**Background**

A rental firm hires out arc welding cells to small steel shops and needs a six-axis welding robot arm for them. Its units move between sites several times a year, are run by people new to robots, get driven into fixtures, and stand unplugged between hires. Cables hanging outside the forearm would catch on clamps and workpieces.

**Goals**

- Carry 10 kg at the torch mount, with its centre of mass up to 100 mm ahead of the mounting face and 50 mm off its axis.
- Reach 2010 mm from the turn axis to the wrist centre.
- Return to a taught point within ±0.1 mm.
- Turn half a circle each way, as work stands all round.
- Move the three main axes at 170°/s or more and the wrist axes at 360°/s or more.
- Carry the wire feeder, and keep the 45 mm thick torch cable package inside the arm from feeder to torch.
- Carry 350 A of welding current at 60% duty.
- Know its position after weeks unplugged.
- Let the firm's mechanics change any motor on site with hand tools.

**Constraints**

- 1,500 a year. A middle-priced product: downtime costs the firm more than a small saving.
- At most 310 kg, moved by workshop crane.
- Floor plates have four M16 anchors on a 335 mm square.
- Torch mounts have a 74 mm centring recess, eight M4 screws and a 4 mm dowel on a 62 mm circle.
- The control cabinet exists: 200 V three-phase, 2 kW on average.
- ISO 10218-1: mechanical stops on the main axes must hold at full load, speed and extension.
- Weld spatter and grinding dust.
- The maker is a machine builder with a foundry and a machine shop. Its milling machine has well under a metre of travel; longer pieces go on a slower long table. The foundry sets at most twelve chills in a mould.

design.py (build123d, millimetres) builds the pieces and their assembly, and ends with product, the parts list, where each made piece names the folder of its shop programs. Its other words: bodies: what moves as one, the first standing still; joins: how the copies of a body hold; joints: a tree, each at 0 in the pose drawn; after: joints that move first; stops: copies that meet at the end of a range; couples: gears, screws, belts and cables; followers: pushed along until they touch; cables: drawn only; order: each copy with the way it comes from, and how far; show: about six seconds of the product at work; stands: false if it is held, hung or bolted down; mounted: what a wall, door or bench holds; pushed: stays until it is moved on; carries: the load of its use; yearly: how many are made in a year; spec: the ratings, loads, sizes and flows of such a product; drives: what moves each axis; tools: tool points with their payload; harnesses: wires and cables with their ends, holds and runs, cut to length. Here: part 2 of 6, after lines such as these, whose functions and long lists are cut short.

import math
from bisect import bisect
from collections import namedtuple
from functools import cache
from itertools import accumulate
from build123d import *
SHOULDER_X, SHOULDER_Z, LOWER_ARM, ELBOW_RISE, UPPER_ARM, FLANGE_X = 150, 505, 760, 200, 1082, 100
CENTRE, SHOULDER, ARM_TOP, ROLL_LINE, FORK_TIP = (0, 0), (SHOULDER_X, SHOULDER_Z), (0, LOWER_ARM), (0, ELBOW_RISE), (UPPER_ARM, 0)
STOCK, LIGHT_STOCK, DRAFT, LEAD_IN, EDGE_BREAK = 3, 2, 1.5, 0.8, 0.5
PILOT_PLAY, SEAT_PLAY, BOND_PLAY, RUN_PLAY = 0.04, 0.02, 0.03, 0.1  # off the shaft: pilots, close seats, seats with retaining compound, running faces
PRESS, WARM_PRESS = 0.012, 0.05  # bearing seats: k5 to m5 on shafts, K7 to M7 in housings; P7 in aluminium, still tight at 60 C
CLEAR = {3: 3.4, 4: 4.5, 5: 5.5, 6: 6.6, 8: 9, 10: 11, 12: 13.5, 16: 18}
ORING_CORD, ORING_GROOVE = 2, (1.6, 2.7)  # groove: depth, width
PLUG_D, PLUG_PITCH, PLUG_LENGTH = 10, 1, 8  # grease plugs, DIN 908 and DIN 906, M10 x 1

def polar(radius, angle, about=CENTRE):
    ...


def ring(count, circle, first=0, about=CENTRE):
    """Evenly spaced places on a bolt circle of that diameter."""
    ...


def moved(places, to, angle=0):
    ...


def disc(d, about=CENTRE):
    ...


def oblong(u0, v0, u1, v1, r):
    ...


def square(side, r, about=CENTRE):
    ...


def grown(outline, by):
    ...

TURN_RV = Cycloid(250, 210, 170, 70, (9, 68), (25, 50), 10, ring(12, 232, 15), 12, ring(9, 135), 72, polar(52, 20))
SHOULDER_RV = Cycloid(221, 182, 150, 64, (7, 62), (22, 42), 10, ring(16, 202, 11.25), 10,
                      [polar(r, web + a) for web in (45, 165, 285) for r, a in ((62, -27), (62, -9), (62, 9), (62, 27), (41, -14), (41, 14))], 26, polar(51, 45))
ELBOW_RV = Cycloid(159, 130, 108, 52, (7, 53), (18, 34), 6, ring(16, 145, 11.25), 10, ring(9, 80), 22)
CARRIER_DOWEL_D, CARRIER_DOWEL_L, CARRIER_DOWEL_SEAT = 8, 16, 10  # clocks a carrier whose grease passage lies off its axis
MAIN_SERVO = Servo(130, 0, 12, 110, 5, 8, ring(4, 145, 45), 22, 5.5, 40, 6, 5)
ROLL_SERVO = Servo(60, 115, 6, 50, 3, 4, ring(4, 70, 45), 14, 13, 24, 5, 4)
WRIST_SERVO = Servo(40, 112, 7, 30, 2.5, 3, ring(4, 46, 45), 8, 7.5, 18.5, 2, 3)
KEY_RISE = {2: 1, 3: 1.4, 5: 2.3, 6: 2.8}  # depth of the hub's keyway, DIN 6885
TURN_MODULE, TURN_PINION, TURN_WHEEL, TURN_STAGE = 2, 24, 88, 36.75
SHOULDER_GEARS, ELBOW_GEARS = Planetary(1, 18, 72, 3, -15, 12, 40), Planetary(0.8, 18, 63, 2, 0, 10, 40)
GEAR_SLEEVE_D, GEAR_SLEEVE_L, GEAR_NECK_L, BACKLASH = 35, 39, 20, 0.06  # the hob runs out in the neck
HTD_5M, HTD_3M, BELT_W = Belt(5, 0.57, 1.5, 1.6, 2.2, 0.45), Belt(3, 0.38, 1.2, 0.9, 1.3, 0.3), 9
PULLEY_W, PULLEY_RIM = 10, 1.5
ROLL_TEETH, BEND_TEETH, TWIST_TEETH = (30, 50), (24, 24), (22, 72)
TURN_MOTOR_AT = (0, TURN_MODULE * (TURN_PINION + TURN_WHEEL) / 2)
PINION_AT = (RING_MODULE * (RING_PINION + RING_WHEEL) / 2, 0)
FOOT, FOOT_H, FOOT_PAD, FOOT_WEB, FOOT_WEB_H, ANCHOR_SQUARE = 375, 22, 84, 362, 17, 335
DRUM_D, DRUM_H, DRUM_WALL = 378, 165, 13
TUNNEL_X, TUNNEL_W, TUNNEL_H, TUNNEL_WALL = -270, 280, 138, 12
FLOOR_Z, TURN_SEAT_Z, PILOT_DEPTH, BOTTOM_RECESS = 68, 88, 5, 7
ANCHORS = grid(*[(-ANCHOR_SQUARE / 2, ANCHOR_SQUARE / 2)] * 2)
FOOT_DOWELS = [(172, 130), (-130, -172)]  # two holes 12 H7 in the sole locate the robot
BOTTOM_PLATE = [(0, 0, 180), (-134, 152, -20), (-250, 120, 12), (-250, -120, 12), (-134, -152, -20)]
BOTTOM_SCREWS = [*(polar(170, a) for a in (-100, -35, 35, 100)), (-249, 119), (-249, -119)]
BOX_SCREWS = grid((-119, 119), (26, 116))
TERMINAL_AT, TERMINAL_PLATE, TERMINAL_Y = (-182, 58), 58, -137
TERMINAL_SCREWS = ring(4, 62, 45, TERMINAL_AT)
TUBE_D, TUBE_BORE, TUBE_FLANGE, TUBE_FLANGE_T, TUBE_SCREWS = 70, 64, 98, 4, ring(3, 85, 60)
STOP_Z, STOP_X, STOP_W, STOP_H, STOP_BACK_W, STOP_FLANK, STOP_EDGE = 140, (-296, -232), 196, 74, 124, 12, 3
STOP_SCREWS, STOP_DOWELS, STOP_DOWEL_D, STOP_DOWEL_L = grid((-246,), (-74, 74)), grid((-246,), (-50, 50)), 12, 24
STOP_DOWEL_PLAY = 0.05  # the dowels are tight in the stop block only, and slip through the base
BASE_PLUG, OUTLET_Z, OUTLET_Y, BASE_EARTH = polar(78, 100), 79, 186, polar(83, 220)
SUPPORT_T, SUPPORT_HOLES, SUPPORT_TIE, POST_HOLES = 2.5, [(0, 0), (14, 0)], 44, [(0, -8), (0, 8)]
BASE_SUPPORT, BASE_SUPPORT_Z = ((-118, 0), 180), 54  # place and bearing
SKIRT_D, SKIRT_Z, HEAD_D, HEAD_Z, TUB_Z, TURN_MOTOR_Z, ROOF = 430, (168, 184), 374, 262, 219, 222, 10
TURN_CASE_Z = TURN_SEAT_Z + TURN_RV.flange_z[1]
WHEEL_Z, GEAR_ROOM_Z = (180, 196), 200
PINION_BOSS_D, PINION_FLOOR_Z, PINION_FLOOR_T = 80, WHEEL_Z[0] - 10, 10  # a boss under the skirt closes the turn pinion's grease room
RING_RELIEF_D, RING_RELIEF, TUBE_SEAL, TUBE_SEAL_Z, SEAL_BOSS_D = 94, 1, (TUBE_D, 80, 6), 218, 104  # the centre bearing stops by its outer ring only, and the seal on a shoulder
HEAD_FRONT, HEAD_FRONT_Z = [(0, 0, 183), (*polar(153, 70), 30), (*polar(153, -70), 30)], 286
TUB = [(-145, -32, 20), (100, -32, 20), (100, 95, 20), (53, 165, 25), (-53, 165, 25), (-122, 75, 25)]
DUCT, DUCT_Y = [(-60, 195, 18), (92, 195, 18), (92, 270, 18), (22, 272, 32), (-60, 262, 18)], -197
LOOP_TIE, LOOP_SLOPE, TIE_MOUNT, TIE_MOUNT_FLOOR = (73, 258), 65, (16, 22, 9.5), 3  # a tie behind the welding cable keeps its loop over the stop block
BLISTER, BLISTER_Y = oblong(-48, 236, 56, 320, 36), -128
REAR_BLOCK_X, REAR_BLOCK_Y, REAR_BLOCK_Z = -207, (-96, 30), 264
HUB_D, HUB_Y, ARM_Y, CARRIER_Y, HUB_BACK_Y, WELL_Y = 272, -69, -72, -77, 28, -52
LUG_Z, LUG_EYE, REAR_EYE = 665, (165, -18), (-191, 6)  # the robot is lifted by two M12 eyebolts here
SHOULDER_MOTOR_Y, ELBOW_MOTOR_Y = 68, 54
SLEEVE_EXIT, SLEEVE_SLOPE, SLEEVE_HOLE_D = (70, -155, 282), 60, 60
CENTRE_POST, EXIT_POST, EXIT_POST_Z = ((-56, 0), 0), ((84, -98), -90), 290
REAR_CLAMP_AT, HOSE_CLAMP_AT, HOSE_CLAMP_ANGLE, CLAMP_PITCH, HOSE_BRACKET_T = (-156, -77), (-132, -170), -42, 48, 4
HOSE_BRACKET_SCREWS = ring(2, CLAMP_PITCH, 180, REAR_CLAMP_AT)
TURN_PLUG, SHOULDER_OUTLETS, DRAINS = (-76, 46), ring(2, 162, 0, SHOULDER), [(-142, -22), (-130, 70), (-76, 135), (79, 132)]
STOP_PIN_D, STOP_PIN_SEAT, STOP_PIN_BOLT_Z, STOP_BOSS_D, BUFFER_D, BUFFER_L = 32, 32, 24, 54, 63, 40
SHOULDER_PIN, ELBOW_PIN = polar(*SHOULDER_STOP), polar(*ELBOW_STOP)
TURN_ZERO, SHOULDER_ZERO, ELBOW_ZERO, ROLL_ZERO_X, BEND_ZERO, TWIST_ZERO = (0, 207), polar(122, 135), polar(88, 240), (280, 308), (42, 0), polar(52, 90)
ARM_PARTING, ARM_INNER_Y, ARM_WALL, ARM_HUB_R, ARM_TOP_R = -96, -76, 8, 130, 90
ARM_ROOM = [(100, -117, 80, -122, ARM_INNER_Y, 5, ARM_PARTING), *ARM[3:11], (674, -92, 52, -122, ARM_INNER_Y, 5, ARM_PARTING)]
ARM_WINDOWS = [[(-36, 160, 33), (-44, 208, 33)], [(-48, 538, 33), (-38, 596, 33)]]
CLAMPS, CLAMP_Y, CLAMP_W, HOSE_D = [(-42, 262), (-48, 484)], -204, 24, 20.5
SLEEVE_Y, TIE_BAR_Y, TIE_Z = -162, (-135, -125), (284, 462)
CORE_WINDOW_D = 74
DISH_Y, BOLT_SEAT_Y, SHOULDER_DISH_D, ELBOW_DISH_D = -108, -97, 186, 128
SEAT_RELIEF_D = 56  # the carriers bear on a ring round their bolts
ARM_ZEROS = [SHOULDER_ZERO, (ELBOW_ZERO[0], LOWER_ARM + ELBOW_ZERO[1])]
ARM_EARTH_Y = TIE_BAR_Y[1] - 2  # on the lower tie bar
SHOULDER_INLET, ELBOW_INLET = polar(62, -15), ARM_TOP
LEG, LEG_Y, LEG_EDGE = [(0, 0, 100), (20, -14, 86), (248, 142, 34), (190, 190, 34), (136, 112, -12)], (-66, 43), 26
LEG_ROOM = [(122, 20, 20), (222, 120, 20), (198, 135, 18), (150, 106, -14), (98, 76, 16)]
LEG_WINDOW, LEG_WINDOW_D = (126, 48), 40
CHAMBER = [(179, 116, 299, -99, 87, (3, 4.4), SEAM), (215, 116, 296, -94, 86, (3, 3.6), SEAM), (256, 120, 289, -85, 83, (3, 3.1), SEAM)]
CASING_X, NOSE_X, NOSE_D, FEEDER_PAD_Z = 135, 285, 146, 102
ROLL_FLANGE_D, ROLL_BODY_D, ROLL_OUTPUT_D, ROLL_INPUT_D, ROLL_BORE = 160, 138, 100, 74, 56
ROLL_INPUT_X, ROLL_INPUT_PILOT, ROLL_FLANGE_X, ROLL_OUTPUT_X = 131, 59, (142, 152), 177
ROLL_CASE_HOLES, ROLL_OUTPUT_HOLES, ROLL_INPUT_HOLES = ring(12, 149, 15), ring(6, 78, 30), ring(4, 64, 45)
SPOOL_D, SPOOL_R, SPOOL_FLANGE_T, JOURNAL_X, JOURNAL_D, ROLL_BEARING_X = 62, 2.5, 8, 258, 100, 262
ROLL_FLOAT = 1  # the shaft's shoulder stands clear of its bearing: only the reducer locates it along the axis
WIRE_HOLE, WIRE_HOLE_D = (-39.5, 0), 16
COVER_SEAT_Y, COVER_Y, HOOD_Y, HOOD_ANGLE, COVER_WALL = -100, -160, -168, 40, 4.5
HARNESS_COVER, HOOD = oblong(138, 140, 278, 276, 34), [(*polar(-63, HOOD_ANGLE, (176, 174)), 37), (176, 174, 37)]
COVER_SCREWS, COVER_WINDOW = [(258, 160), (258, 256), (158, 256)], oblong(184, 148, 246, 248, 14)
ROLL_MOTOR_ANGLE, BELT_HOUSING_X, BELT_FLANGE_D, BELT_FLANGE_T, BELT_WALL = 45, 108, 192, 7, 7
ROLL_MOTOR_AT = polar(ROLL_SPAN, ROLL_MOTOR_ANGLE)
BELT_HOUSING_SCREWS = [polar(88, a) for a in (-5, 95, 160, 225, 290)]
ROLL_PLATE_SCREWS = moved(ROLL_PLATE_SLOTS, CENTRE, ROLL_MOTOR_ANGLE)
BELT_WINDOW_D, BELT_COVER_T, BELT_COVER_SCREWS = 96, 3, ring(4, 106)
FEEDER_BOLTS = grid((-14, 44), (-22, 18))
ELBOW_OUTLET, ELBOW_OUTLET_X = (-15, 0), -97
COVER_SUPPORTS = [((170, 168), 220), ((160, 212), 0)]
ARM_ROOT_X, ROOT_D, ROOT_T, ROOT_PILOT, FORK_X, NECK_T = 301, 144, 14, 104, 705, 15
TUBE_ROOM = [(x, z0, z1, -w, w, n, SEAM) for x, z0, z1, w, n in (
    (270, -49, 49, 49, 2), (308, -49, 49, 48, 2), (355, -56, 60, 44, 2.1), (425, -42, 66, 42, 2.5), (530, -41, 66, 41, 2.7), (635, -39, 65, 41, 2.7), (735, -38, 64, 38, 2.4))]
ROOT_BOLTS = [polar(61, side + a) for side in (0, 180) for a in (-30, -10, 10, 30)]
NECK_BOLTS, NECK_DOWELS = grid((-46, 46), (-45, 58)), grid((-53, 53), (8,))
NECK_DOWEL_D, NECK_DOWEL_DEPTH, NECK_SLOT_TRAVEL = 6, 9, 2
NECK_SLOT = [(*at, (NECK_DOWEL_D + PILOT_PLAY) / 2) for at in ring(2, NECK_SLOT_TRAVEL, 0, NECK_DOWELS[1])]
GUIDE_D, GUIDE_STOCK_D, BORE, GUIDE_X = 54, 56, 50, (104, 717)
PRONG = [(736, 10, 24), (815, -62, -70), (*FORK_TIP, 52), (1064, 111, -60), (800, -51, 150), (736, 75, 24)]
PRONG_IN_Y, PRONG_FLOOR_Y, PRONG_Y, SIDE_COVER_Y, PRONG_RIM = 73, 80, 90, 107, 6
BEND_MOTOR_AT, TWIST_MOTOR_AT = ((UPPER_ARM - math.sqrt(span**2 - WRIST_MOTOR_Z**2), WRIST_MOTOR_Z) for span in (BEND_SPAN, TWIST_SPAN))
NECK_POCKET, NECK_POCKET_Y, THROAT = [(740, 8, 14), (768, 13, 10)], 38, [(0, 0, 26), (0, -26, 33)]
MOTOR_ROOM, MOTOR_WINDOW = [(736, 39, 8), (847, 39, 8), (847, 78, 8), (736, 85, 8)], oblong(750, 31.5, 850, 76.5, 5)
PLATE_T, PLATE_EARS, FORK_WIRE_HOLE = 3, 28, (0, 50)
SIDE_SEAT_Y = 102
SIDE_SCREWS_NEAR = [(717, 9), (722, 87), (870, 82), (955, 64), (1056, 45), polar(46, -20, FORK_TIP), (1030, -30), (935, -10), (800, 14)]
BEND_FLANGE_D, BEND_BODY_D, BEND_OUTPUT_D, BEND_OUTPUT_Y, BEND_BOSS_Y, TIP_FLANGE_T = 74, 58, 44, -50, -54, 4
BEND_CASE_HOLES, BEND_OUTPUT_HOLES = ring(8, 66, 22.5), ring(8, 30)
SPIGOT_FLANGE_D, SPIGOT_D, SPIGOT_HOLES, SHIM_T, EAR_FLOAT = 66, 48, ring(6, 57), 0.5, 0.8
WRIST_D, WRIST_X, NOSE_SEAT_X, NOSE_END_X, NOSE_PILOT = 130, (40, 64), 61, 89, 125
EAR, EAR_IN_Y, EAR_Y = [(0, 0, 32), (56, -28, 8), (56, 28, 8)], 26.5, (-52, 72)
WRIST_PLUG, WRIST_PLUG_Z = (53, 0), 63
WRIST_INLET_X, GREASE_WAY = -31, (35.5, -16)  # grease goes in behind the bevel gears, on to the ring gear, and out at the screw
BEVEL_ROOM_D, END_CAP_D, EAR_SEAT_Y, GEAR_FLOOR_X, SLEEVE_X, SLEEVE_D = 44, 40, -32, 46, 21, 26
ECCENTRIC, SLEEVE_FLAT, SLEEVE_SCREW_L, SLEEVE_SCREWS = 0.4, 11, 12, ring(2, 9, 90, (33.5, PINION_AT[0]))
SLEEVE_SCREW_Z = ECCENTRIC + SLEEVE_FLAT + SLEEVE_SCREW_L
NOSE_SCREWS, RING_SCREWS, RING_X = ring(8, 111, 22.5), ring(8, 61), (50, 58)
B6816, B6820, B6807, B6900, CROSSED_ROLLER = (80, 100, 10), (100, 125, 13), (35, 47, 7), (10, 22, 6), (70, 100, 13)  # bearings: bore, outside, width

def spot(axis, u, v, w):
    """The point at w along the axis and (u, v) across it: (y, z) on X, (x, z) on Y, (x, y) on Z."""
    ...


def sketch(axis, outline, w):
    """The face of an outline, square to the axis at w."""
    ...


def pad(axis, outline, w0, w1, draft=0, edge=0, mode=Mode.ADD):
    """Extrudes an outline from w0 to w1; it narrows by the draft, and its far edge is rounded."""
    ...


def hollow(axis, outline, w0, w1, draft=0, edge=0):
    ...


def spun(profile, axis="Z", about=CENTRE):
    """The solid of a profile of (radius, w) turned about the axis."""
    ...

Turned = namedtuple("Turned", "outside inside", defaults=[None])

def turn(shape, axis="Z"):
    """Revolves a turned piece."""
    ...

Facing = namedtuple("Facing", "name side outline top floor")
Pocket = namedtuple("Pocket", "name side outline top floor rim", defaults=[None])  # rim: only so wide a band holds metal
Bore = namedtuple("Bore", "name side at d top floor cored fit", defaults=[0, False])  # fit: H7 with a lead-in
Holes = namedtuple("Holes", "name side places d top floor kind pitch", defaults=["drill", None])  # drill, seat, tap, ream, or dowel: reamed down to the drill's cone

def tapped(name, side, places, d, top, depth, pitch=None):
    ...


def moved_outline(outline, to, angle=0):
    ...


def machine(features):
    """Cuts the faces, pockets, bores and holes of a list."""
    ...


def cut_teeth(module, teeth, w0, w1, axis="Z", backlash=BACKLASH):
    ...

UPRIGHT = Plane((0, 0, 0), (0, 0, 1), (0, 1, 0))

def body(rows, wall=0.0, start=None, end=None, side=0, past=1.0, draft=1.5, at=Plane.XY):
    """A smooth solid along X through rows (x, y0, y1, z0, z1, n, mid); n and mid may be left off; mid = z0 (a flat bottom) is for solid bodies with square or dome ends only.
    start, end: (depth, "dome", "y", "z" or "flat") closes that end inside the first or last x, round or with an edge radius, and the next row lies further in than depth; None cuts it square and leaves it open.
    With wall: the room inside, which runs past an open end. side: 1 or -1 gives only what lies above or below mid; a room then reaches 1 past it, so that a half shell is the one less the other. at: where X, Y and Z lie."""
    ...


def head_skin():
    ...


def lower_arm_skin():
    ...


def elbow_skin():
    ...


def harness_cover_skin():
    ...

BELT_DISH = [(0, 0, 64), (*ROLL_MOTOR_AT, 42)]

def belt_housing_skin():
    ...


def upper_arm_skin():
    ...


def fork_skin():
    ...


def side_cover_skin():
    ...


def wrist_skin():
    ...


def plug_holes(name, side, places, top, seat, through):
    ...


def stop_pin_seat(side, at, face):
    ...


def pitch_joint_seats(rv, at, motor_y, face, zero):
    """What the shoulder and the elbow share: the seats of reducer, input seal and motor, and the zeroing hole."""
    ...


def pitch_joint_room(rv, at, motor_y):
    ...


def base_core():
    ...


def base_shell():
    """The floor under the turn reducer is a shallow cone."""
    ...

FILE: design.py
BASE_CUTS = [
    Facing("Sole", "-Z", oblong(TUNNEL_X - 8, -DRUM_D / 2 - 2, DRUM_D / 2 + 2, DRUM_D / 2 + 2, 0), -STOCK - 1, 0),
    Pocket("Bottom plate recess", "-Z", grown(BOTTOM_PLATE, 1), 0, BOTTOM_RECESS, 30),
    Bore("Bolt face", "-Z", CENTRE, TURN_RV.carrier + 12, FLOOR_Z - 4, FLOOR_Z, 60),
    Pocket("Support pad", "-Z", oblong(-150, -20, -100, 20, 11), BASE_SUPPORT_Z - 4, BASE_SUPPORT_Z),
    Holes("Stop bolt seats", "-Z", STOP_SCREWS, 18, TUNNEL_H - 18, TUNNEL_H - 11, "seat"),
    tapped("Bottom plate screws", "-Z", BOTTOM_SCREWS, 5, BOTTOM_RECESS, 11),
    tapped("Tube screws", "-Z", TUBE_SCREWS, 4, FLOOR_Z, 10),
    tapped("Support screws", "-Z", moved(SUPPORT_HOLES, *BASE_SUPPORT), 5, BASE_SUPPORT_Z, 11),
    tapped("Earth screw", "-Z", [BASE_EARTH], 5, FLOOR_Z, 11),
    Bore("O-ring seat", "-Z", CENTRE, TUBE_D + 2 * ORING_GROOVE[0], FLOOR_Z, FLOOR_Z + ORING_GROOVE[1], 60),
    Holes("Grease well", "+Z", [BASE_PLUG], 10, TURN_SEAT_Z, OUTLET_Z - 5, "seat"),
    Holes("Outlet passage", "+Y", [(BASE_PLUG[0], OUTLET_Z)], PLUG_D - PLUG_PITCH, OUTLET_Y + 2, BASE_PLUG[1]),
    tapped("Outlet thread", "+Y", [(BASE_PLUG[0], OUTLET_Z)], PLUG_D, OUTLET_Y + 2, PLUG_LENGTH + 4, PLUG_PITCH),
    Bore("Seat rim", "+Z", CENTRE, TURN_RV.carrier + 30, TURN_SEAT_Z + PILOT_DEPTH + 2, TURN_SEAT_Z + PILOT_DEPTH - 1, TURN_RV.carrier - 8),
    Bore("Carrier seat", "+Z", CENTRE, TURN_RV.carrier, TURN_SEAT_Z + PILOT_DEPTH - 1, TURN_SEAT_Z, 60, True),
    Bore("Tube bore", "+Z", CENTRE, TUBE_D, TURN_SEAT_Z, FLOOR_Z - 1, 60, True),
    Holes("Carrier bolts", "+Z", TURN_RV.carrier_holes, CLEAR[TURN_RV.carrier_bolt], TURN_SEAT_Z, FLOOR_Z - 1),
    Holes("Carrier dowel", "+Z", [TURN_RV.dowel], CARRIER_DOWEL_D, TURN_SEAT_Z, TURN_SEAT_Z - CARRIER_DOWEL_SEAT, "ream"),
    Holes("Anchor seats", "+Z", ANCHORS, 32, FOOT_H + 3, FOOT_H, "seat"),
    Holes("Anchor holes", "-Z", ANCHORS, CLEAR[16], 0, FOOT_H + 3),
    Holes("Foot dowel holes", "-Z", FOOT_DOWELS, 12, 0, 15, "ream"),
    Pocket("Stop pad", "+Z", oblong(TUNNEL_X - 10, -STOP_W / 2 - 10, STOP_X[1] + 10, STOP_W / 2 + 10, 11), STOP_Z + 4, STOP_Z),
    Holes("Stop bolts", "+Z", STOP_SCREWS, CLEAR[10], STOP_Z, TUNNEL_H - 12),
    Holes("Stop dowels", "+Z", STOP_DOWELS, STOP_DOWEL_D + STOP_DOWEL_PLAY, STOP_Z, TUNNEL_H - TUNNEL_WALL - 1, "ream"),
    Facing("Box face", "-X", oblong(-TUNNEL_W / 2 - 2, -2, TUNNEL_W / 2 + 2, TUNNEL_H + 4, 0), TUNNEL_X - 6, TUNNEL_X),
    tapped("Box screws", "-X", BOX_SCREWS, 5, TUNNEL_X, 13),
    tapped("Terminal screws", "-Y", TERMINAL_SCREWS, 4, TERMINAL_Y, 14)]


@cache
def make_base():
    with BuildPart() as base:
        add(base_shell())
        add(base_core(), mode=Mode.SUBTRACT)
        machine(BASE_CUTS)
    return base.part


def pinion_boss(mode=Mode.ADD):
    pad("Z", disc(PINION_BOSS_D, TURN_MOTOR_AT), TUB_Z, PINION_FLOOR_Z - PINION_FLOOR_T, 2, 5, mode)


@cache
def head_gear_core():
    """The turn gears' room and the ring-shaped pocket round it, open below."""
    pilot, room, boss, wall = TURN_RV.pilot / 2 - STOCK, TURN_MODULE * TURN_WHEEL / 2 + 7, TURN_RV.flange / 2 + 6, HEAD_D / 2 - ROOF
    with BuildPart() as core:
        add(spun([(boss, 120), (wall, 120), (wall - 1, TUB_Z - 17), (wall - 7, TUB_Z - 11), (boss + 7, TUB_Z - 11), (boss + 1, TUB_Z - 17)]))
        pinion_boss(Mode.SUBTRACT)
        for at in moved(MAIN_SERVO.holes[:2], TURN_MOTOR_AT):
            hollow("Z", disc(24, at), TUB_Z, TUB_Z - 22, 3)
        add(spun([(0, 105), (wall, 105), (wall, 120), (pilot, 120), (pilot, 154), (room, 154), (room, GEAR_ROOM_Z - STOCK), (34, GEAR_ROOM_Z - STOCK), (34, TUB_Z + 6), (0, TUB_Z + 6)]))
    return core.part


@cache
def head_tub_core():
    """The tub round the turn motor, and the duct that takes the harness to the right side."""
    with BuildPart() as core:
        pad("Z", disc(HEAD_D - 2 * ROOF - 4), TUB_Z, HEAD_Z - ROOF, 1, 5)
        pad("Z", grown(HEAD_FRONT, -ROOF - 2), TUB_Z + 5, HEAD_FRONT_Z - ROOF, 1, 6)
        pad("Y", oblong(-50, TUB_Z + 1, 98, 272, 10), -40, DUCT_Y + ROOF, 0, 4)
        pad("Y", grown(BLISTER, -ROOF), WELL_Y + 8, BLISTER_Y + ROOF, 1, 20)
        pad("Z", TUB, TUB_Z, HEAD_FRONT_Z + 40)
        add(Solid.make_cylinder(SLEEVE_HOLE_D / 2, 60, Plane(SLEEVE_EXIT, z_dir=spot("Y", *polar(1, SLEEVE_SLOPE), 0)).offset(-28)))
        for x0, x1 in ((-125, -62), (110, 190)):  # ribs under the tower's wall
            hollow("Z", oblong(x0, WELL_Y - 14, x1, WELL_Y - 2, 5), TUB_Z - 1, HEAD_FRONT_Z)
        hollow("Z", square(MAIN_SERVO.side + 2, 16, TURN_MOTOR_AT), TUB_Z - 1, TURN_MOTOR_Z + STOCK, 5)
        pad("Z", disc(52, TURN_MOTOR_AT), TUB_Z + 10, PINION_FLOOR_Z + STOCK, 2)
        for boss in (oblong(-70, -20, -43, 20, 6), disc(SEAL_BOSS_D)):
            hollow("Z", boss, TUB_Z - 1, TURN_MOTOR_Z, 5)
    return core.part


@cache
def head_shell():
    with BuildPart() as shell:
        add(head_skin())
        pinion_boss()
        pad("Z", oblong(65, -124, 103, -87, 6), HEAD_Z, EXIT_POST_Z + 1, 3)
        hollow("Z", oblong(60, -128, 108, -83, 6), EXIT_POST_Z + 12, EXIT_POST_Z)
        hollow("Z", oblong(-215, -104, -102, 38, 11), REAR_BLOCK_Z + 5, REAR_BLOCK_Z)
    return shell.part


@cache
def head_casting():
    with BuildPart() as casting:
        add(head_shell())
        for core in (head_gear_core(), head_tub_core(), pitch_joint_room(SHOULDER_RV, SHOULDER, SHOULDER_MOTOR_Y)):
            add(core, mode=Mode.SUBTRACT)
    return casting.part


HEAD_CUTS = [
    Bore("Reducer face", "-Z", CENTRE, TURN_RV.flange + 12, TURN_CASE_Z - 4, TURN_CASE_Z, TURN_RV.pilot - 8),
    Bore("Turn reducer pilot", "-Z", CENTRE, TURN_RV.pilot, TURN_CASE_Z, TURN_SEAT_Z + TURN_RV.case_z[1] + 2, 186, True),
    Bore("Gear room roof", "-Z", CENTRE, 187, GEAR_ROOM_Z - 4, GEAR_ROOM_Z, 66),
    Bore("Centre gear bearing seat", "-Z", CENTRE, B6816[1] + SEAT_PLAY, GEAR_ROOM_Z, GEAR_ROOM_Z + B6816[2], 66, True),
    Bore("Inner ring relief", "-Z", CENTRE, RING_RELIEF_D, GEAR_ROOM_Z + B6816[2], GEAR_ROOM_Z + B6816[2] + RING_RELIEF, 66),
    Bore("Seal shoulder", "-Z", CENTRE, TUBE_D + 4, GEAR_ROOM_Z + B6816[2] + RING_RELIEF, TURN_MOTOR_Z + 1, 66),
    Bore("Tube seal seat", "-Z", CENTRE, TUBE_SEAL[1], GEAR_ROOM_Z + B6816[2] + RING_RELIEF, TUBE_SEAL_Z, TUBE_D + 4, True),
    tapped("Turn reducer bolts", "-Z", TURN_RV.case_holes, TURN_RV.case_bolt, TURN_CASE_Z, 19),
    Holes("Drains", "-Z", DRAINS, 8, TUB_Z - 14, TUB_Z + 1),
    Pocket("Turn motor face", "+Z", square(MAIN_SERVO.side + 4, 9, TURN_MOTOR_AT), TURN_MOTOR_Z + 4, TURN_MOTOR_Z),
    Bore("Turn motor pilot", "+Z", TURN_MOTOR_AT, MAIN_SERVO.pilot, TURN_MOTOR_Z, TURN_MOTOR_Z - 6, 46, True),
    Bore("Pinion room", "+Z", TURN_MOTOR_AT, 58, TURN_MOTOR_Z - 6, PINION_FLOOR_Z),
    tapped("Turn motor bolts", "+Z", moved(MAIN_SERVO.holes, TURN_MOTOR_AT), MAIN_SERVO.bolt, TURN_MOTOR_Z, 16),
    tapped("Centre post screws", "+Z", moved(POST_HOLES, *CENTRE_POST), 5, TURN_MOTOR_Z, 9),
    *plug_holes("Turn grease inlet", "+Z", [TURN_PLUG], TUB_Z + 1, TUB_Z - 2, GEAR_ROOM_Z - 1),
    tapped("Exit post screws", "+Z", moved(POST_HOLES, *EXIT_POST), 5, EXIT_POST_Z, 9),
    tapped("Hose bracket screws", "+Z", HOSE_BRACKET_SCREWS, 6, REAR_BLOCK_Z, 16),
    tapped("Tie mount screw", "-Y", [LOOP_TIE], 5, DUCT_Y, 9),
    Holes("Eyebolt seat", "+Z", [LUG_EYE], 32, LUG_Z, LUG_Z - 2.5, "seat"),
    tapped("Eyebolt thread", "+Z", [LUG_EYE], 12, LUG_Z - 2.5, 22),
    tapped("Rear eyebolt thread", "+Z", [REAR_EYE], 12, REAR_BLOCK_Z, 22),
    Holes("Turn zeroing hole", "-X", [TURN_ZERO], 6, REAR_BLOCK_X, REAR_BLOCK_X + 12, "dowel"),
    *pitch_joint_seats(SHOULDER_RV, SHOULDER, SHOULDER_MOTOR_Y, HUB_D, SHOULDER_ZERO),
    *plug_holes("Shoulder grease outlet", "+Y", SHOULDER_OUTLETS, HUB_BACK_Y + 1, HUB_BACK_Y - 2, 6)]


@cache
def make_turning_head():
    with BuildPart() as head:
        add(head_casting())
        machine(HEAD_CUTS)
    return head.part


@cache
def lower_arm_prints():
    """The windows: two for the harness in the outer face, two that carry the core in the inner."""
    with BuildPart() as prints:
        for window, at in zip(ARM_WINDOWS, CLAMPS):
            pad("Y", grown(window, 1), DISH_Y, CLAMP_Y - 16, DRAFT)
            pad("Y", disc(CORE_WINDOW_D, at), ARM_PARTING - 2, ARM_Y + 30, 2)
    return prints.part


@cache
def lower_arm_core():
    with BuildPart() as core:
        add(body(ARM_ROOM, ARM_WALL, start=(14, "flat"), end=(14, "flat"), at=UPRIGHT))
        add(lower_arm_prints())
        hollow("Y", [(*SHOULDER_PIN, STOP_BOSS_D / 2), (*polar(40, 0, SHOULDER_PIN), STOP_BOSS_D / 2)], ARM_Y, TIE_BAR_Y[1], 0, 6)  # the stop pin's boss runs into the front wall
        for (x, z), tie in zip(CLAMPS, TIE_Z):  # bars, each with a finger that the harness is tied to
            hollow("X", oblong(TIE_BAR_Y[0], z - 8, TIE_BAR_Y[1], z + 8, 4), -140, 60)
            hollow("Y", [(x, z, 9), (x, tie + (tie - z) / 4, 9)], TIE_BAR_Y[0] + 0.5, TIE_BAR_Y[1] - 0.5)
    return core.part


LOWER_ARM_CUTS = [
    *(cut for name, rv, at, r, zero in zip(("Shoulder", "Elbow"), (SHOULDER_RV, ELBOW_RV), (CENTRE, ARM_TOP), (ARM_HUB_R, ARM_TOP_R), ARM_ZEROS) for cut in (
        Bore(name + " face", "+Y", at, 2 * r + 16, ARM_Y + STOCK + 1, ARM_Y),
        Bore(name + " carrier seat", "+Y", at, rv.carrier, ARM_Y, CARRIER_Y, 0, True),
        Bore(name + " seat relief", "+Y", at, SEAT_RELIEF_D, CARRIER_Y + 0.2, CARRIER_Y - 0.6),
        Holes(name + " bolts", "+Y", moved(rv.carrier_holes, at), CLEAR[rv.carrier_bolt], CARRIER_Y, BOLT_SEAT_Y - 1),
        Holes(name + " zeroing hole", "+Y", [zero], 6, ARM_Y, ARM_Y - 50, "ream"),
        Holes(name + " bolt seats", "-Y", moved(rv.carrier_holes, at), 17, DISH_Y - 2, BOLT_SEAT_Y, "seat"))),
    Holes("Carrier dowel", "+Y", [SHOULDER_RV.dowel], CARRIER_DOWEL_D, CARRIER_Y, CARRIER_Y - CARRIER_DOWEL_SEAT, "ream"),
    *stop_pin_seat("+Y", SHOULDER_PIN, ARM_Y),
    Holes("Earth seat", "+Y", CLAMPS[:1], 22, TIE_BAR_Y[1], ARM_EARTH_Y, "seat"),
    tapped("Earth screw", "+Y", CLAMPS[:1], 5, ARM_EARTH_Y, 11),
    *plug_holes("Shoulder grease inlet", "-Y", [SHOULDER_INLET], DISH_Y - 1, DISH_Y + 2, CARRIER_Y + 1),
    *plug_holes("Elbow grease inlet", "-Y", [ELBOW_INLET], DISH_Y - 1, DISH_Y + 2, CARRIER_Y + 1),
    *(Facing("Clamp pad", "-Y", oblong(u - 40, v - 18, u + 40, v + 18, 0), CLAMP_Y - 3, CLAMP_Y) for u, v in CLAMPS),
    *(tapped("Clamp screws", "-Y", ring(2, CLAMP_PITCH, 0, at), 6, CLAMP_Y, 16) for at in CLAMPS)]


@cache
def make_lower_arm():
    with BuildPart() as arm:
        add(lower_arm_skin())
        add(lower_arm_core(), mode=Mode.SUBTRACT)
        machine(LOWER_ARM_CUTS)
    return arm.part


@cache
def elbow_core():
    """The roll bore, the wire chamber and the hollow leg, with the windows."""
    flange, reducer, nose = ROLL_FLANGE_D / 2 - 1, ROLL_BODY_D / 2 - LIGHT_STOCK, JOURNAL_D / 2 + 8
    with BuildPart() as core:
        add(body(CHAMBER, start=(8, "flat"), end=(10, "flat"), at=Plane.XZ))
        add(spun([(0, CASING_X - 30), (flange, CASING_X - 30), (flange, ROLL_FLANGE_X[1] - LIGHT_STOCK), (reducer, ROLL_FLANGE_X[1] - LIGHT_STOCK),
                  (reducer, 200), (nose, 200), (nose, NOSE_X + 30), (0, NOSE_X + 30)], "X", ROLL_LINE))
        for y in (LEG_Y[0] + 8, LEG_Y[1] - 8):
            pad("Y", LEG_ROOM, 0, y, DRAFT, 12)
        hollow("Y", disc(STOP_BOSS_D + 4, ELBOW_PIN), HUB_Y, -14, 0, 6)
        pad("Y", COVER_WINDOW, -50, COVER_SEAT_Y - 25, DRAFT)
        pad("Y", disc(LEG_WINDOW_D - 4, LEG_WINDOW), 10, LEG_Y[1] + 25, DRAFT)
    return core.part


ELBOW_CUTS = [
    *pitch_joint_seats(ELBOW_RV, CENTRE, ELBOW_MOTOR_Y, 192, ELBOW_ZERO),
    *stop_pin_seat("-Y", ELBOW_PIN, HUB_Y),
    Facing("Cover face", "-Y", oblong(130, 132, 286, 284, 0), COVER_SEAT_Y - 3, COVER_SEAT_Y),
    tapped("Cover screws", "-Y", COVER_SCREWS, 5, COVER_SEAT_Y, 12),
    tapped("Support screws", "-Y", [p for s in COVER_SUPPORTS for p in moved(SUPPORT_HOLES, *s)], 5, COVER_SEAT_Y, 10),
    Bore("Grommet hole", "+Y", LEG_WINDOW, LEG_WINDOW_D, LEG_Y[1] + 1, LEG_Y[1] - 14, LEG_WINDOW_D - 7),
    Pocket("Belt housing face", "-X", moved_outline([(0, 0, 97), (*ROLL_MOTOR_AT, 46)], ROLL_LINE), CASING_X - 5, CASING_X),
    Bore("Roll reducer well", "-X", ROLL_LINE, ROLL_FLANGE_D + 2, CASING_X, ROLL_FLANGE_X[1], ROLL_BODY_D - 6),
    Bore("Roll reducer pilot", "-X", ROLL_LINE, ROLL_BODY_D, ROLL_FLANGE_X[1], ROLL_OUTPUT_X + 6, ROLL_BODY_D - 6, True),
    tapped("Roll reducer screws", "-X", moved(ROLL_CASE_HOLES, ROLL_LINE), 4, ROLL_FLANGE_X[1], 12),
    tapped("Belt housing screws", "-X", moved(BELT_HOUSING_SCREWS, ROLL_LINE), 5, CASING_X, 12),
    *plug_holes("Grease outlet", "-X", [ELBOW_OUTLET], ELBOW_OUTLET_X - 5, ELBOW_OUTLET_X, -55),
    Bore("Nose face", "+X", ROLL_LINE, NOSE_D + 6, NOSE_X + 4.5, NOSE_X, JOURNAL_D + 14),
    Bore("Roll bearing seat", "+X", ROLL_LINE, B6820[1] - WARM_PRESS, NOSE_X, ROLL_BEARING_X, JOURNAL_D + 14, True),
    Pocket("Feeder pad", "+Z", oblong(-36, -44, 66, 40, 11), FEEDER_PAD_Z + 4, FEEDER_PAD_Z),
    Holes("Roll zeroing hole", "+Z", [(ROLL_ZERO_X[0], 0)], 4, ELBOW_RISE + NOSE_D / 2, ELBOW_RISE + NOSE_D / 2 - 6, "dowel"),
    tapped("Feeder bolts", "+Z", FEEDER_BOLTS, 8, FEEDER_PAD_Z, 17)]


@cache
def make_elbow_casing():
    with BuildPart() as casing:
        add(elbow_skin())
        for core in (elbow_core(), pitch_joint_room(ELBOW_RV, CENTRE, ELBOW_MOTOR_Y)):
            add(core, mode=Mode.SUBTRACT)
        machine(ELBOW_CUTS)
    return casing.part

@cache
def harness_cover_room():
    with BuildPart() as room:
        pad("Y", grown(HARNESS_COVER, -COVER_WALL), COVER_SEAT_Y + 3, COVER_Y + COVER_WALL, 3, 16)
        pad("Y", [(*polar(-8, HOOD_ANGLE, HOOD[0]), 32), (*HOOD[1][:2], 32)], COVER_SEAT_Y + 3, HOOD_Y + 5, 2, 27)
        for at, bearing in zip(COVER_SCREWS, (-45, 45, 135)):
            hollow("Y", [(*at, 7), (*polar(18, bearing, at), 6)], COVER_Y, COVER_SEAT_Y + 4, 1)
    return room.part


@cache
def harness_cover_casting():
    with BuildPart() as casting:
        add(harness_cover_skin())
        add(harness_cover_room(), mode=Mode.SUBTRACT)
    return casting.part


HARNESS_COVER_CUTS = [Facing("Joint face", "+Y", oblong(98, 102, 282, 280, 0), COVER_SEAT_Y + 3, COVER_SEAT_Y),
                      Holes("Screw holes", "+Y", COVER_SCREWS, CLEAR[5], COVER_SEAT_Y, COVER_SEAT_Y - 41),
                      Holes("Screw seats", "-Y", COVER_SCREWS, 10, COVER_Y - 1, COVER_SEAT_Y - 40, "seat")]


@cache
def make_harness_cover():
    with BuildPart() as cover:
        add(harness_cover_casting())
        machine(HARNESS_COVER_CUTS)
    return cover.part


@cache
def belt_housing_casting():
    with BuildPart() as casting:
        add(belt_housing_skin())
        hollow("X", grown(BELT_DISH, -BELT_WALL), CASING_X + 3, BELT_HOUSING_X + BELT_WALL, 2, 3)
        for at in ROLL_PLATE_SCREWS:
            pad("X", disc(10, at), BELT_HOUSING_X + 2, BELT_HOUSING_X + 15, 2)
    return casting.part


BELT_HOUSING_CUTS = [
    Facing("Joint face", "+X", oblong(-100, -100, 110, 110, 0), CASING_X + 3, CASING_X),
    Holes("Screw holes", "+X", BELT_HOUSING_SCREWS, CLEAR[5], CASING_X, CASING_X - BELT_FLANGE_T - 2),
    Facing("Motor face", "-X", oblong(-66, -66, 110, 110, 0), BELT_HOUSING_X - 3, BELT_HOUSING_X),
    Bore("Window", "-X", CENTRE, BELT_WINDOW_D, BELT_HOUSING_X, BELT_HOUSING_X + BELT_WALL + 1, 0, True),
    Bore("Pulley hole", "-X", ROLL_MOTOR_AT, 54, BELT_HOUSING_X, BELT_HOUSING_X + BELT_WALL + 1),
    tapped("Cover screws", "-X", BELT_COVER_SCREWS, 4, BELT_HOUSING_X, 9),
    Holes("Screw seats", "-X", BELT_HOUSING_SCREWS, 10, CASING_X - BELT_FLANGE_T - 2, CASING_X - BELT_FLANGE_T, "seat"),
    tapped("Motor plate screws", "-X", ROLL_PLATE_SCREWS, 4, BELT_HOUSING_X, 10)]


@cache
def make_belt_housing():
    with BuildPart() as housing:
        add(belt_housing_casting())
        machine(BELT_HOUSING_CUTS)
    return housing.part


@cache
def upper_arm_core():
    return body(TUBE_ROOM, at=Plane.XZ)


UPPER_ARM_CUTS = [
    *(Pocket("Root bolt recess", side, oblong(ARM_ROOT_X + ROOT_T, z0, ARM_ROOT_X + ROOT_T + 44, z1, 6.5), s * top, s * floor)
      for side, s in (("+Y", 1), ("-Y", -1)) for z0, z1, top, floor in ((-54, 54, ROOT_D / 2 + 1, 54.5), (19, 60, 54.5, 47), (-60, -19, 54.5, 47))),
    *(Pocket("Neck bolt recess", "+Y" if y > 0 else "-Y", oblong(FORK_X - NECK_T - 48, z - (13.5 if z > 0 else 26), FORK_X - NECK_T, z + (26 if z > 0 else 13.5), 6.5), math.copysign(64, y), y - math.copysign(7.5, y))
      for y, z in NECK_BOLTS),
    Bore("Root face", "-X", CENTRE, ROOT_D + 6, ARM_ROOT_X - 4.5, ARM_ROOT_X, 92),
    Bore("Root pilot", "-X", CENTRE, ROOT_PILOT, ARM_ROOT_X, ARM_ROOT_X + PILOT_DEPTH, 92, True),
    Holes("Root bolts", "-X", ROOT_BOLTS, CLEAR[6], ARM_ROOT_X, ARM_ROOT_X + ROOT_T + 1),
    Holes("Roll zeroing hole", "+Z", [(ROLL_ZERO_X[1], 0)], 4, ROOT_D / 2, ROOT_D / 2 - 6, "dowel"),
    Facing("Neck face", "+X", oblong(-66, -66, 66, 80, 0), FORK_X + 4.5, FORK_X),
    Holes("Neck bolts", "+X", NECK_BOLTS, CLEAR[8], FORK_X, FORK_X - NECK_T - 1),
    Holes("Dowel holes", "+X", NECK_DOWELS, NECK_DOWEL_D, FORK_X, FORK_X - 8, "ream")]


@cache
def make_upper_arm():
    with BuildPart() as arm:
        add(upper_arm_skin())
        add(upper_arm_core(), mode=Mode.SUBTRACT)
        machine(UPPER_ARM_CUTS)
    return arm.part


SIDE_SCREWS = [(p.X, p.Z) for p in (sketch("Y", grown(PRONG, -PRONG_RIM), 0).outer_wire().closest_points(Vector(u, 0, v))[0] for u, v in SIDE_SCREWS_NEAR)]


def belt_room(y0, y1, edge):
    """The room for a belt, between the bosses of the cover's screws."""
    with BuildPart() as room:
        pad("Y", grown(PRONG, -PRONG_RIM + 1), y0, y1, 3, edge)
        for at in SIDE_SCREWS:
            hollow("Y", disc(13, at), y1 + (y1 - y0) / 20, y0, 3)
    return room.part


@cache
def fork_motor_core():
    with BuildPart() as core:
        for s in (-1, 1):
            pad("Y", MOTOR_ROOM, 0, s * (PRONG_IN_Y - 2), 0.5, 4)
            pad("Y", grown(MOTOR_WINDOW, -2), 0, s * (PRONG_Y + 15), 0.5)
    return core.part


def fork_pockets():
    """What the die forms in the fork's sides."""
    for s in (-1, 1):
        add(belt_room(s * (PRONG_Y + 3), s * (PRONG_FLOOR_Y + 1.5), 2), mode=Mode.SUBTRACT)
        hollow("Y", NECK_POCKET, s * (PRONG_FLOOR_Y + 3), s * NECK_POCKET_Y, 2, 4)
    hollow("Y", disc(BEND_BODY_D - 4, FORK_TIP), -PRONG_FLOOR_Y - 3, BEND_BOSS_Y, 3)


def plate_screws(motor_at):
    return [(motor_at[0], motor_at[1] + s * PLATE_EARS) for s in (-1, 1)]


FORK_CUTS = [
    *(cut for side, s, motor, flange in (("+Y", 1, TWIST_MOTOR_AT, SPIGOT_FLANGE_D), ("-Y", -1, BEND_MOTOR_AT, BEND_FLANGE_D)) for cut in (
        Facing("Cover face", side, oblong(FORK_X, -56, UPPER_ARM + 56, 104, 0), s * (PRONG_Y + 3), s * PRONG_Y),
        Pocket("Motor plate seat", side, [(motor[0], motor[1] - PLATE_EARS, 9), (motor[0] + 5, motor[1], 31), (motor[0], motor[1] + PLATE_EARS, 9), (motor[0] - 5, motor[1], 31)],
               s * PRONG_Y, s * PRONG_FLOOR_Y),
        Pocket("Motor window", side, MOTOR_WINDOW, s * (PRONG_FLOOR_Y + 3), s * (PRONG_IN_Y - 7), 4),
        tapped("Motor plate screws", side, plate_screws(motor), 4, s * PRONG_FLOOR_Y, 11),
        Bore("Flange seat", side, FORK_TIP, flange + 2, s * (PRONG_FLOOR_Y + 3), s * PRONG_FLOOR_Y),
        tapped("Cover screws", side, SIDE_SCREWS, 4, s * PRONG_Y, 10))),
    Bore("Spigot bore", "+Y", FORK_TIP, SPIGOT_D, PRONG_FLOOR_Y, PRONG_IN_Y - 1, 0, True),
    tapped("Spigot screws", "+Y", moved(SPIGOT_HOLES, FORK_TIP), 3, PRONG_FLOOR_Y, 9),
    Holes("Bend zeroing hole", "+Y", moved([BEND_ZERO], FORK_TIP), 4, PRONG_FLOOR_Y + 2, PRONG_IN_Y - 1, "ream"),
    Bore("Bend reducer bore", "-Y", FORK_TIP, BEND_BODY_D, -PRONG_FLOOR_Y, BEND_BOSS_Y + 1, 48, True),
    tapped("Bend reducer screws", "-Y", moved(BEND_CASE_HOLES, FORK_TIP), 3, -PRONG_FLOOR_Y, 10),
    Facing("Neck face", "-X", oblong(-66, -66, 66, 80, 0), FORK_X - 4.5, FORK_X),
    Bore("Guide tube seat", "-X", CENTRE, GUIDE_D + RUN_PLAY, FORK_X, GUIDE_X[1] + 0.5, 0, True),
    Holes("Wire hole", "-X", [FORK_WIRE_HOLE], WIRE_HOLE_D, FORK_X, FORK_X + 26),
    Holes("Dowel hole", "-X", NECK_DOWELS[:1], NECK_DOWEL_D + SEAT_PLAY, FORK_X, FORK_X + NECK_DOWEL_DEPTH, "ream"),
    Pocket("Dowel slot", "-X", NECK_SLOT, FORK_X, FORK_X + NECK_DOWEL_DEPTH),
    tapped("Neck bolts", "-X", NECK_BOLTS, 8, FORK_X, 17)]


@cache
def make_fork():
    with BuildPart() as fork:
        add(fork_skin())
        fork_pockets()
        add(fork_motor_core(), mode=Mode.SUBTRACT)
        machine(FORK_CUTS)
    return fork.part


@cache
def side_cover_casting(s):
    """s: 1 for the left cover, -1 for the right."""
    with BuildPart() as casting:
        add(side_cover_skin())
        add(belt_room(PRONG_Y - 2, SIDE_COVER_Y - 3.5, 3), mode=Mode.SUBTRACT)
        if s < 0:
            mirror(about=Plane.XZ, mode=Mode.REPLACE)
    return casting.part


def side_cover_cuts(s):
    inner, outer = ("-Y", "+Y")[::s]
    return [Facing("Joint face", inner, oblong(FORK_X, -56, UPPER_ARM + 56, 104, 0), s * (PRONG_Y - 2), s * PRONG_Y),
            Holes("Screw holes", inner, SIDE_SCREWS, CLEAR[4], s * PRONG_Y, s * (SIDE_SEAT_Y + 1)),
            Holes("Screw seats", outer, SIDE_SCREWS, 7.5, s * (SIDE_COVER_Y + 1), s * SIDE_SEAT_Y, "seat")]


def side_cover(s):
    with BuildPart() as cover:
        add(side_cover_casting(s))
        machine(side_cover_cuts(s))
    return cover.part


@cache
def make_left_cover():
    return side_cover(1)


@cache
def make_right_cover():
    return side_cover(-1)


@cache
def wrist_slide():
    """Cores out the left ear."""
    with BuildPart() as slide:
        pad("Y", disc(END_CAP_D), 120, 20, DRAFT)
    return slide.part


@cache
def wrist_casting():
    with BuildPart() as casting:
        add(wrist_skin())
        add(wrist_slide(), mode=Mode.SUBTRACT)
        hollow("X", disc(82), WRIST_X[1] + 3, GEAR_FLOOR_X + LIGHT_STOCK, 3, 3)
        hollow("X", disc(44), GEAR_FLOOR_X + 3, WRIST_X[0] - 1, 3)
    return casting.part


WRIST_CUTS = [
    Facing("Front face", "+X", oblong(-68, -68, 80, 68, 0), WRIST_X[1] + 3, WRIST_X[1]),
    Bore("Flange housing pilot", "+X", CENTRE, NOSE_PILOT, WRIST_X[1], NOSE_SEAT_X, 78, True),
    Bore("Ring gear room", "+X", CENTRE, 88, NOSE_SEAT_X, GEAR_FLOOR_X, 42),
    Bore("Seal seat", "+X", CENTRE, 64, GEAR_FLOOR_X, GEAR_FLOOR_X - 5, 42, True),
    Bore("Cable bore", "+X", CENTRE, 56, GEAR_FLOOR_X - 5, END_CAP_D / 2 - 4, 42),  # runs out into the ears' bores, and leaves no fin beside the torch cable
    Bore("Sleeve bore", "+X", (PINION_AT[0], ECCENTRIC), SLEEVE_D, NOSE_SEAT_X, SLEEVE_X - SHIM_T, 0, True),
    Holes("Grease passage", "+X", [GREASE_WAY], 5, GEAR_FLOOR_X, 10),
    tapped("Flange housing screws", "+X", NOSE_SCREWS, 4, NOSE_SEAT_X, 10),
    Facing("Bearing side", "+Y", oblong(-36, -48, 70, 48, 0), EAR_Y[1] + 5, EAR_Y[1]),
    Bore("Bearing seat", "+Y", CENTRE, B6807[1] + SEAT_PLAY, EAR_Y[1], EAR_Y[1] - B6807[2] - EAR_FLOAT, 34, True),  # the outer ring floats: only the reducer locates the wrist
    Holes("Bend zeroing hole", "+Y", [BEND_ZERO], 4, EAR_Y[1], EAR_Y[1] - 6, "ream"),
    Bore("Bevel gear room", "+Y", CENTRE, BEVEL_ROOM_D, EAR_Y[1] - B6807[2] - EAR_FLOAT, 31.5, 34),
    Holes("Cap bore and screw seat", "+Y", [CENTRE], END_CAP_D, 31.5, EAR_SEAT_Y, "seat"),
    Holes("Sleeve screw seats", "+Z", SLEEVE_SCREWS, 6, 38, SLEEVE_SCREW_Z, "seat"),
    tapped("Sleeve screws", "+Z", SLEEVE_SCREWS, 5, SLEEVE_SCREW_Z, SLEEVE_SCREW_L + 0.5),
    tapped("Grease inlet", "-X", [PINION_AT], PLUG_D, WRIST_INLET_X - 1, PLUG_LENGTH + 5, PLUG_PITCH),
    Pocket("Reducer side", "-Y", [(-20, 0, 50), (0, 0, 39.5)], EAR_Y[0] - 5, EAR_Y[0]),
    Bore("Reducer pilot", "-Y", CENTRE, BEND_OUTPUT_D, EAR_Y[0], BEND_OUTPUT_Y, 0, True),
    Holes("Reducer screws", "-Y", BEND_OUTPUT_HOLES, CLEAR[4], BEND_OUTPUT_Y, EAR_SEAT_Y + 1),
    Holes("Grease screw seat", "+Z", [WRIST_PLUG], 10, WRIST_PLUG_Z + 3, WRIST_PLUG_Z, "seat"),
    tapped("Grease screw", "+Z", [WRIST_PLUG], 5, WRIST_PLUG_Z, 8),
    Holes("Grease way", "+Z", [WRIST_PLUG], 4.2, WRIST_PLUG_Z, 42)]


@cache
def make_wrist_housing():
    with BuildPart() as housing:
        add(wrist_casting())
        machine(WRIST_CUTS)
    return housing.part


# ================================================================ Turned pieces
def turned_piece(shape, cuts=(), axis="Z"):
    with BuildPart() as piece:
        turn(shape, axis)
        machine(cuts)
    return piece.part


def keyway(servo, w0, w1):
    hollow("Z", oblong(0, -servo.key / 2, servo.shaft / 2 + KEY_RISE[servo.key], servo.key / 2, 0), w0, w1)


# The cables rise through this tube on the turn axis; a 16 degree cone at its end opens the seal's lip
TUBE_L, TUBE_CONE_D, TUBE_CONE_L = TURN_MOTOR_Z + 1 - FLOOR_Z, 66, 7
CABLE_TUBE = Turned([-TUBE_FLANGE_T, (TUBE_FLANGE, 0), (TUBE_D - PILOT_PLAY, TUBE_L)], [-TUBE_FLANGE_T, (TUBE_BORE, TUBE_L)])
CABLE_TUBE_CUTS = [Holes("Screw holes", "-Z", TUBE_SCREWS, CLEAR[4], -TUBE_FLANGE_T, 0.5)]


@cache
def make_cable_tube():
    with BuildPart() as tube:
        turn(CABLE_TUBE)
        add(spun([(TUBE_CONE_D / 2, TUBE_L), (TUBE_D / 2, TUBE_L - TUBE_CONE_L), (TUBE_D / 2, TUBE_L)]), mode=Mode.SUBTRACT)
        machine(CABLE_TUBE_CUTS)
    return tube.part


# Two liners with bell mouths meet in the tube's middle, so that the cables touch no steel
LINER_BORE, LINER_MOUTH_R, LINER_COLLAR, TUBE_ENDS_Z = 60, 5, 6, (FLOOR_Z - TUBE_FLANGE_T, FLOOR_Z + TUBE_L)
LINER_L = (TUBE_ENDS_Z[1] - TUBE_ENDS_Z[0]) / 2 - 0.5
TUBE_LINER = Turned([-LINER_L, (TUBE_BORE + RUN_PLAY, 0), (73, LINER_COLLAR)], [-LINER_L, (LINER_BORE, LINER_COLLAR)])


@cache
def make_tube_liner():
    with BuildPart() as liner:
        turn(Turned(TUBE_LINER.outside))
        hollow("Z", disc(LINER_BORE), -LINER_L, LINER_COLLAR)
        fillet(liner.edges().filter_by(GeomType.CIRCLE).group_by(Axis.Z)[-1].sort_by(SortBy.RADIUS)[0], LINER_MOUTH_R)
    return liner.part


# The pin of the shoulder's and the elbow's stop; z counts from its boss
STOP_PIN = Turned([-STOP_PIN_SEAT, (STOP_PIN_D - SEAT_PLAY, BUFFER_L), (44, BUFFER_L + 4)])
STOP_PIN_CUTS = [Holes("Bolt seat", "+Z", [CENTRE], 14, BUFFER_L + 4, STOP_PIN_BOLT_Z, "seat"), Holes("Bolt hole", "+Z", [CENTRE], CLEAR[8], STOP_PIN_BOLT_Z, -STOP_PIN_SEAT - 0.5)]


@cache
def make_stop_pin():
    return turned_piece(STOP_PIN, STOP_PIN_CUTS)


# Input gears sit on their motor's keyed shaft, against its shoulder; z counts from the motor's flange
InputGear = namedtuple("InputGear", "module teeth start end")
GEAR_SLEEVE_END, GEAR_BORE_END = MAIN_SERVO.shoulder + GEAR_SLEEVE_L + 0.5, MAIN_SERVO.shaft_end + 0.5
KEY_RELIEF_D, KEY_RELIEF_W = 28.6, 4  # the slotting tool runs out into this groove
TURN_GEAR = InputGear(TURN_MODULE, TURN_PINION, TURN_MOTOR_Z - WHEEL_Z[1] - 2, GEAR_SLEEVE_END)
SHOULDER_GEAR, ELBOW_GEAR = (InputGear(g.module, g.sun, GEAR_SLEEVE_END + GEAR_NECK_L, GEAR_SLEEVE_END + GEAR_NECK_L + g.width + 4) for g in (SHOULDER_GEARS, ELBOW_GEARS))


def input_gear_blank(gear):
    neck = [(GEAR_SLEEVE_D, GEAR_SLEEVE_END), (math.floor(gear.module * (gear.teeth - 2.5)), gear.start)] if gear.start > GEAR_SLEEVE_END else [(GEAR_SLEEVE_D, gear.start)]
    return Turned([MAIN_SERVO.shoulder, *neck, (gear.module * (gear.teeth + 2), gear.end)], [MAIN_SERVO.shoulder, (MAIN_SERVO.shaft, GEAR_BORE_END), (CLEAR[MAIN_SERVO.end_bolt], gear.end)])


def input_gear(gear):
    with BuildPart() as piece:
        turn(input_gear_blank(gear))
        hollow("Z", disc(KEY_RELIEF_D), GEAR_BORE_END - KEY_RELIEF_W, GEAR_BORE_END)
        keyway(MAIN_SERVO, MAIN_SERVO.shoulder, GEAR_BORE_END - KEY_RELIEF_W)
        cut_teeth(*gear)
    return piece.part


@cache
def make_turn_pinion():
    return input_gear(TURN_GEAR)


@cache
def make_shoulder_input_gear():
    return input_gear(SHOULDER_GEAR)


@cache
def make_elbow_input_gear():
    return input_gear(ELBOW_GEAR)


# The roll shaft is a spool: the wrist motors' wires loop round its waist. Only its front flange shows.
ROLL_SHAFT = Turned([ROLL_OUTPUT_X - 3, (64 - PILOT_PLAY, ROLL_OUTPUT_X), (94, ROLL_OUTPUT_X + SPOOL_FLANGE_T), (SPOOL_D, JOURNAL_X), (JOURNAL_D - BOND_PLAY, ROLL_BEARING_X + B6820[2] + ROLL_FLOAT),
                     (105, NOSE_X + 2), (ROOT_D, ARM_ROOT_X), (ROOT_PILOT - RUN_PLAY, ARM_ROOT_X + 4)], [ROLL_OUTPUT_X - 3, (GUIDE_D + RUN_PLAY, ARM_ROOT_X + 4)])
ROLL_SHAFT_CUTS = [Holes("Reducer screws", "-X", ROLL_OUTPUT_HOLES, CLEAR[5], ROLL_OUTPUT_X, ROLL_OUTPUT_X + SPOOL_FLANGE_T + 1),
                   Holes("Key ways in", "+X", ROLL_OUTPUT_HOLES, 10, ARM_ROOT_X + 4, JOURNAL_X - 1),
                   Holes("Wire hole", "+X", [WIRE_HOLE], WIRE_HOLE_D, ARM_ROOT_X + 4, JOURNAL_X - SPOOL_R),
                   tapped("Arm bolts", "+X", ROOT_BOLTS, 6, ARM_ROOT_X, 16.5)]


@cache
def make_roll_shaft():
    with BuildPart() as shaft:
        turn(ROLL_SHAFT, "X")
        fillet([e for e in shaft.edges().filter_by(GeomType.CIRCLE) if math.isclose(e.radius, SPOOL_D / 2)], SPOOL_R)
        machine(ROLL_SHAFT_CUTS)
    return shaft.part


# The guide tube keeps the torch cable's way clear of the wires; both its ends are turned to fit
GUIDE_TUBE = Turned([GUIDE_X[0], (GUIDE_D, ARM_ROOT_X + 4), (GUIDE_STOCK_D, FORK_X - 1), (GUIDE_D, GUIDE_X[1])])


@cache
def make_guide_tube():
    with BuildPart() as tube:
        turn(GUIDE_TUBE, "X")
        hollow("X", disc(BORE), *GUIDE_X)
    return tube.part


# Toothed pulleys: z counts from the back of the rim
def pulley_d(teeth, belt=HTD_5M):
    return round(teeth * belt.pitch / math.pi - 2 * belt.line, 2)


def rim_d(teeth, belt=HTD_5M):
    return round(pulley_d(teeth, belt) + 5)


def pulley_blank(teeth, servo, belt=HTD_5M):
    return Turned([0, (rim_d(teeth, belt), PULLEY_RIM), (pulley_d(teeth, belt), PULLEY_RIM + PULLEY_W)], [0, (servo.shaft, PULLEY_RIM + PULLEY_W)])


def belt_groove(teeth, belt=HTD_5M):
    """The outline of one groove, with the rounded tips of the teeth beside it."""
    tip, side = pulley_d(teeth, belt) / 2, belt.groove_r + belt.tip_r
    crest = math.sqrt((tip - belt.tip_r) ** 2 - side**2)
    half = [(crest + 2 * belt.tip_r, side + 2 * belt.tip_r, 0), (crest, side, -belt.tip_r)]
    return [*half, (tip - belt.groove_depth + belt.groove_r, 0, belt.groove_r), *((u, -v, r) for u, v, r in half[::-1])]


def belt_grooves(teeth, belt=HTD_5M):
    groove = Solid.extrude(sketch("Z", belt_groove(teeth, belt), PULLEY_RIM), (0, 0, PULLEY_W))
    add([groove.rotate(Axis.Z, 360 * k / teeth) for k in range(teeth)], mode=Mode.SUBTRACT)


def keyed_pulley(teeth, servo, belt=HTD_5M):
    with BuildPart() as pulley:
        turn(pulley_blank(teeth, servo, belt))
        keyway(servo, 0, PULLEY_RIM + PULLEY_W)
        belt_grooves(teeth, belt)
    return pulley.part


@cache
def make_roll_motor_pulley():
    return keyed_pulley(ROLL_TEETH[0], ROLL_SERVO)


@cache
def make_bend_pulley():
    return keyed_pulley(BEND_TEETH[0], WRIST_SERVO)


# The roll pulley goes in through the belt housing's window, hub first, into the slack belt.
ROLL_PULLEY_L, ROLL_PULLEY_SEAT = 15, 5
ROLL_PULLEY = Turned([0, (rim_d(ROLL_TEETH[1]), PULLEY_RIM), (pulley_d(ROLL_TEETH[1]), PULLEY_RIM + PULLEY_W), (ROLL_INPUT_D - 3, ROLL_PULLEY_L), (ROLL_INPUT_PILOT - SEAT_PLAY, ROLL_PULLEY_L + 2)],
                     [0, (ROLL_BORE, ROLL_PULLEY_L + 2)])
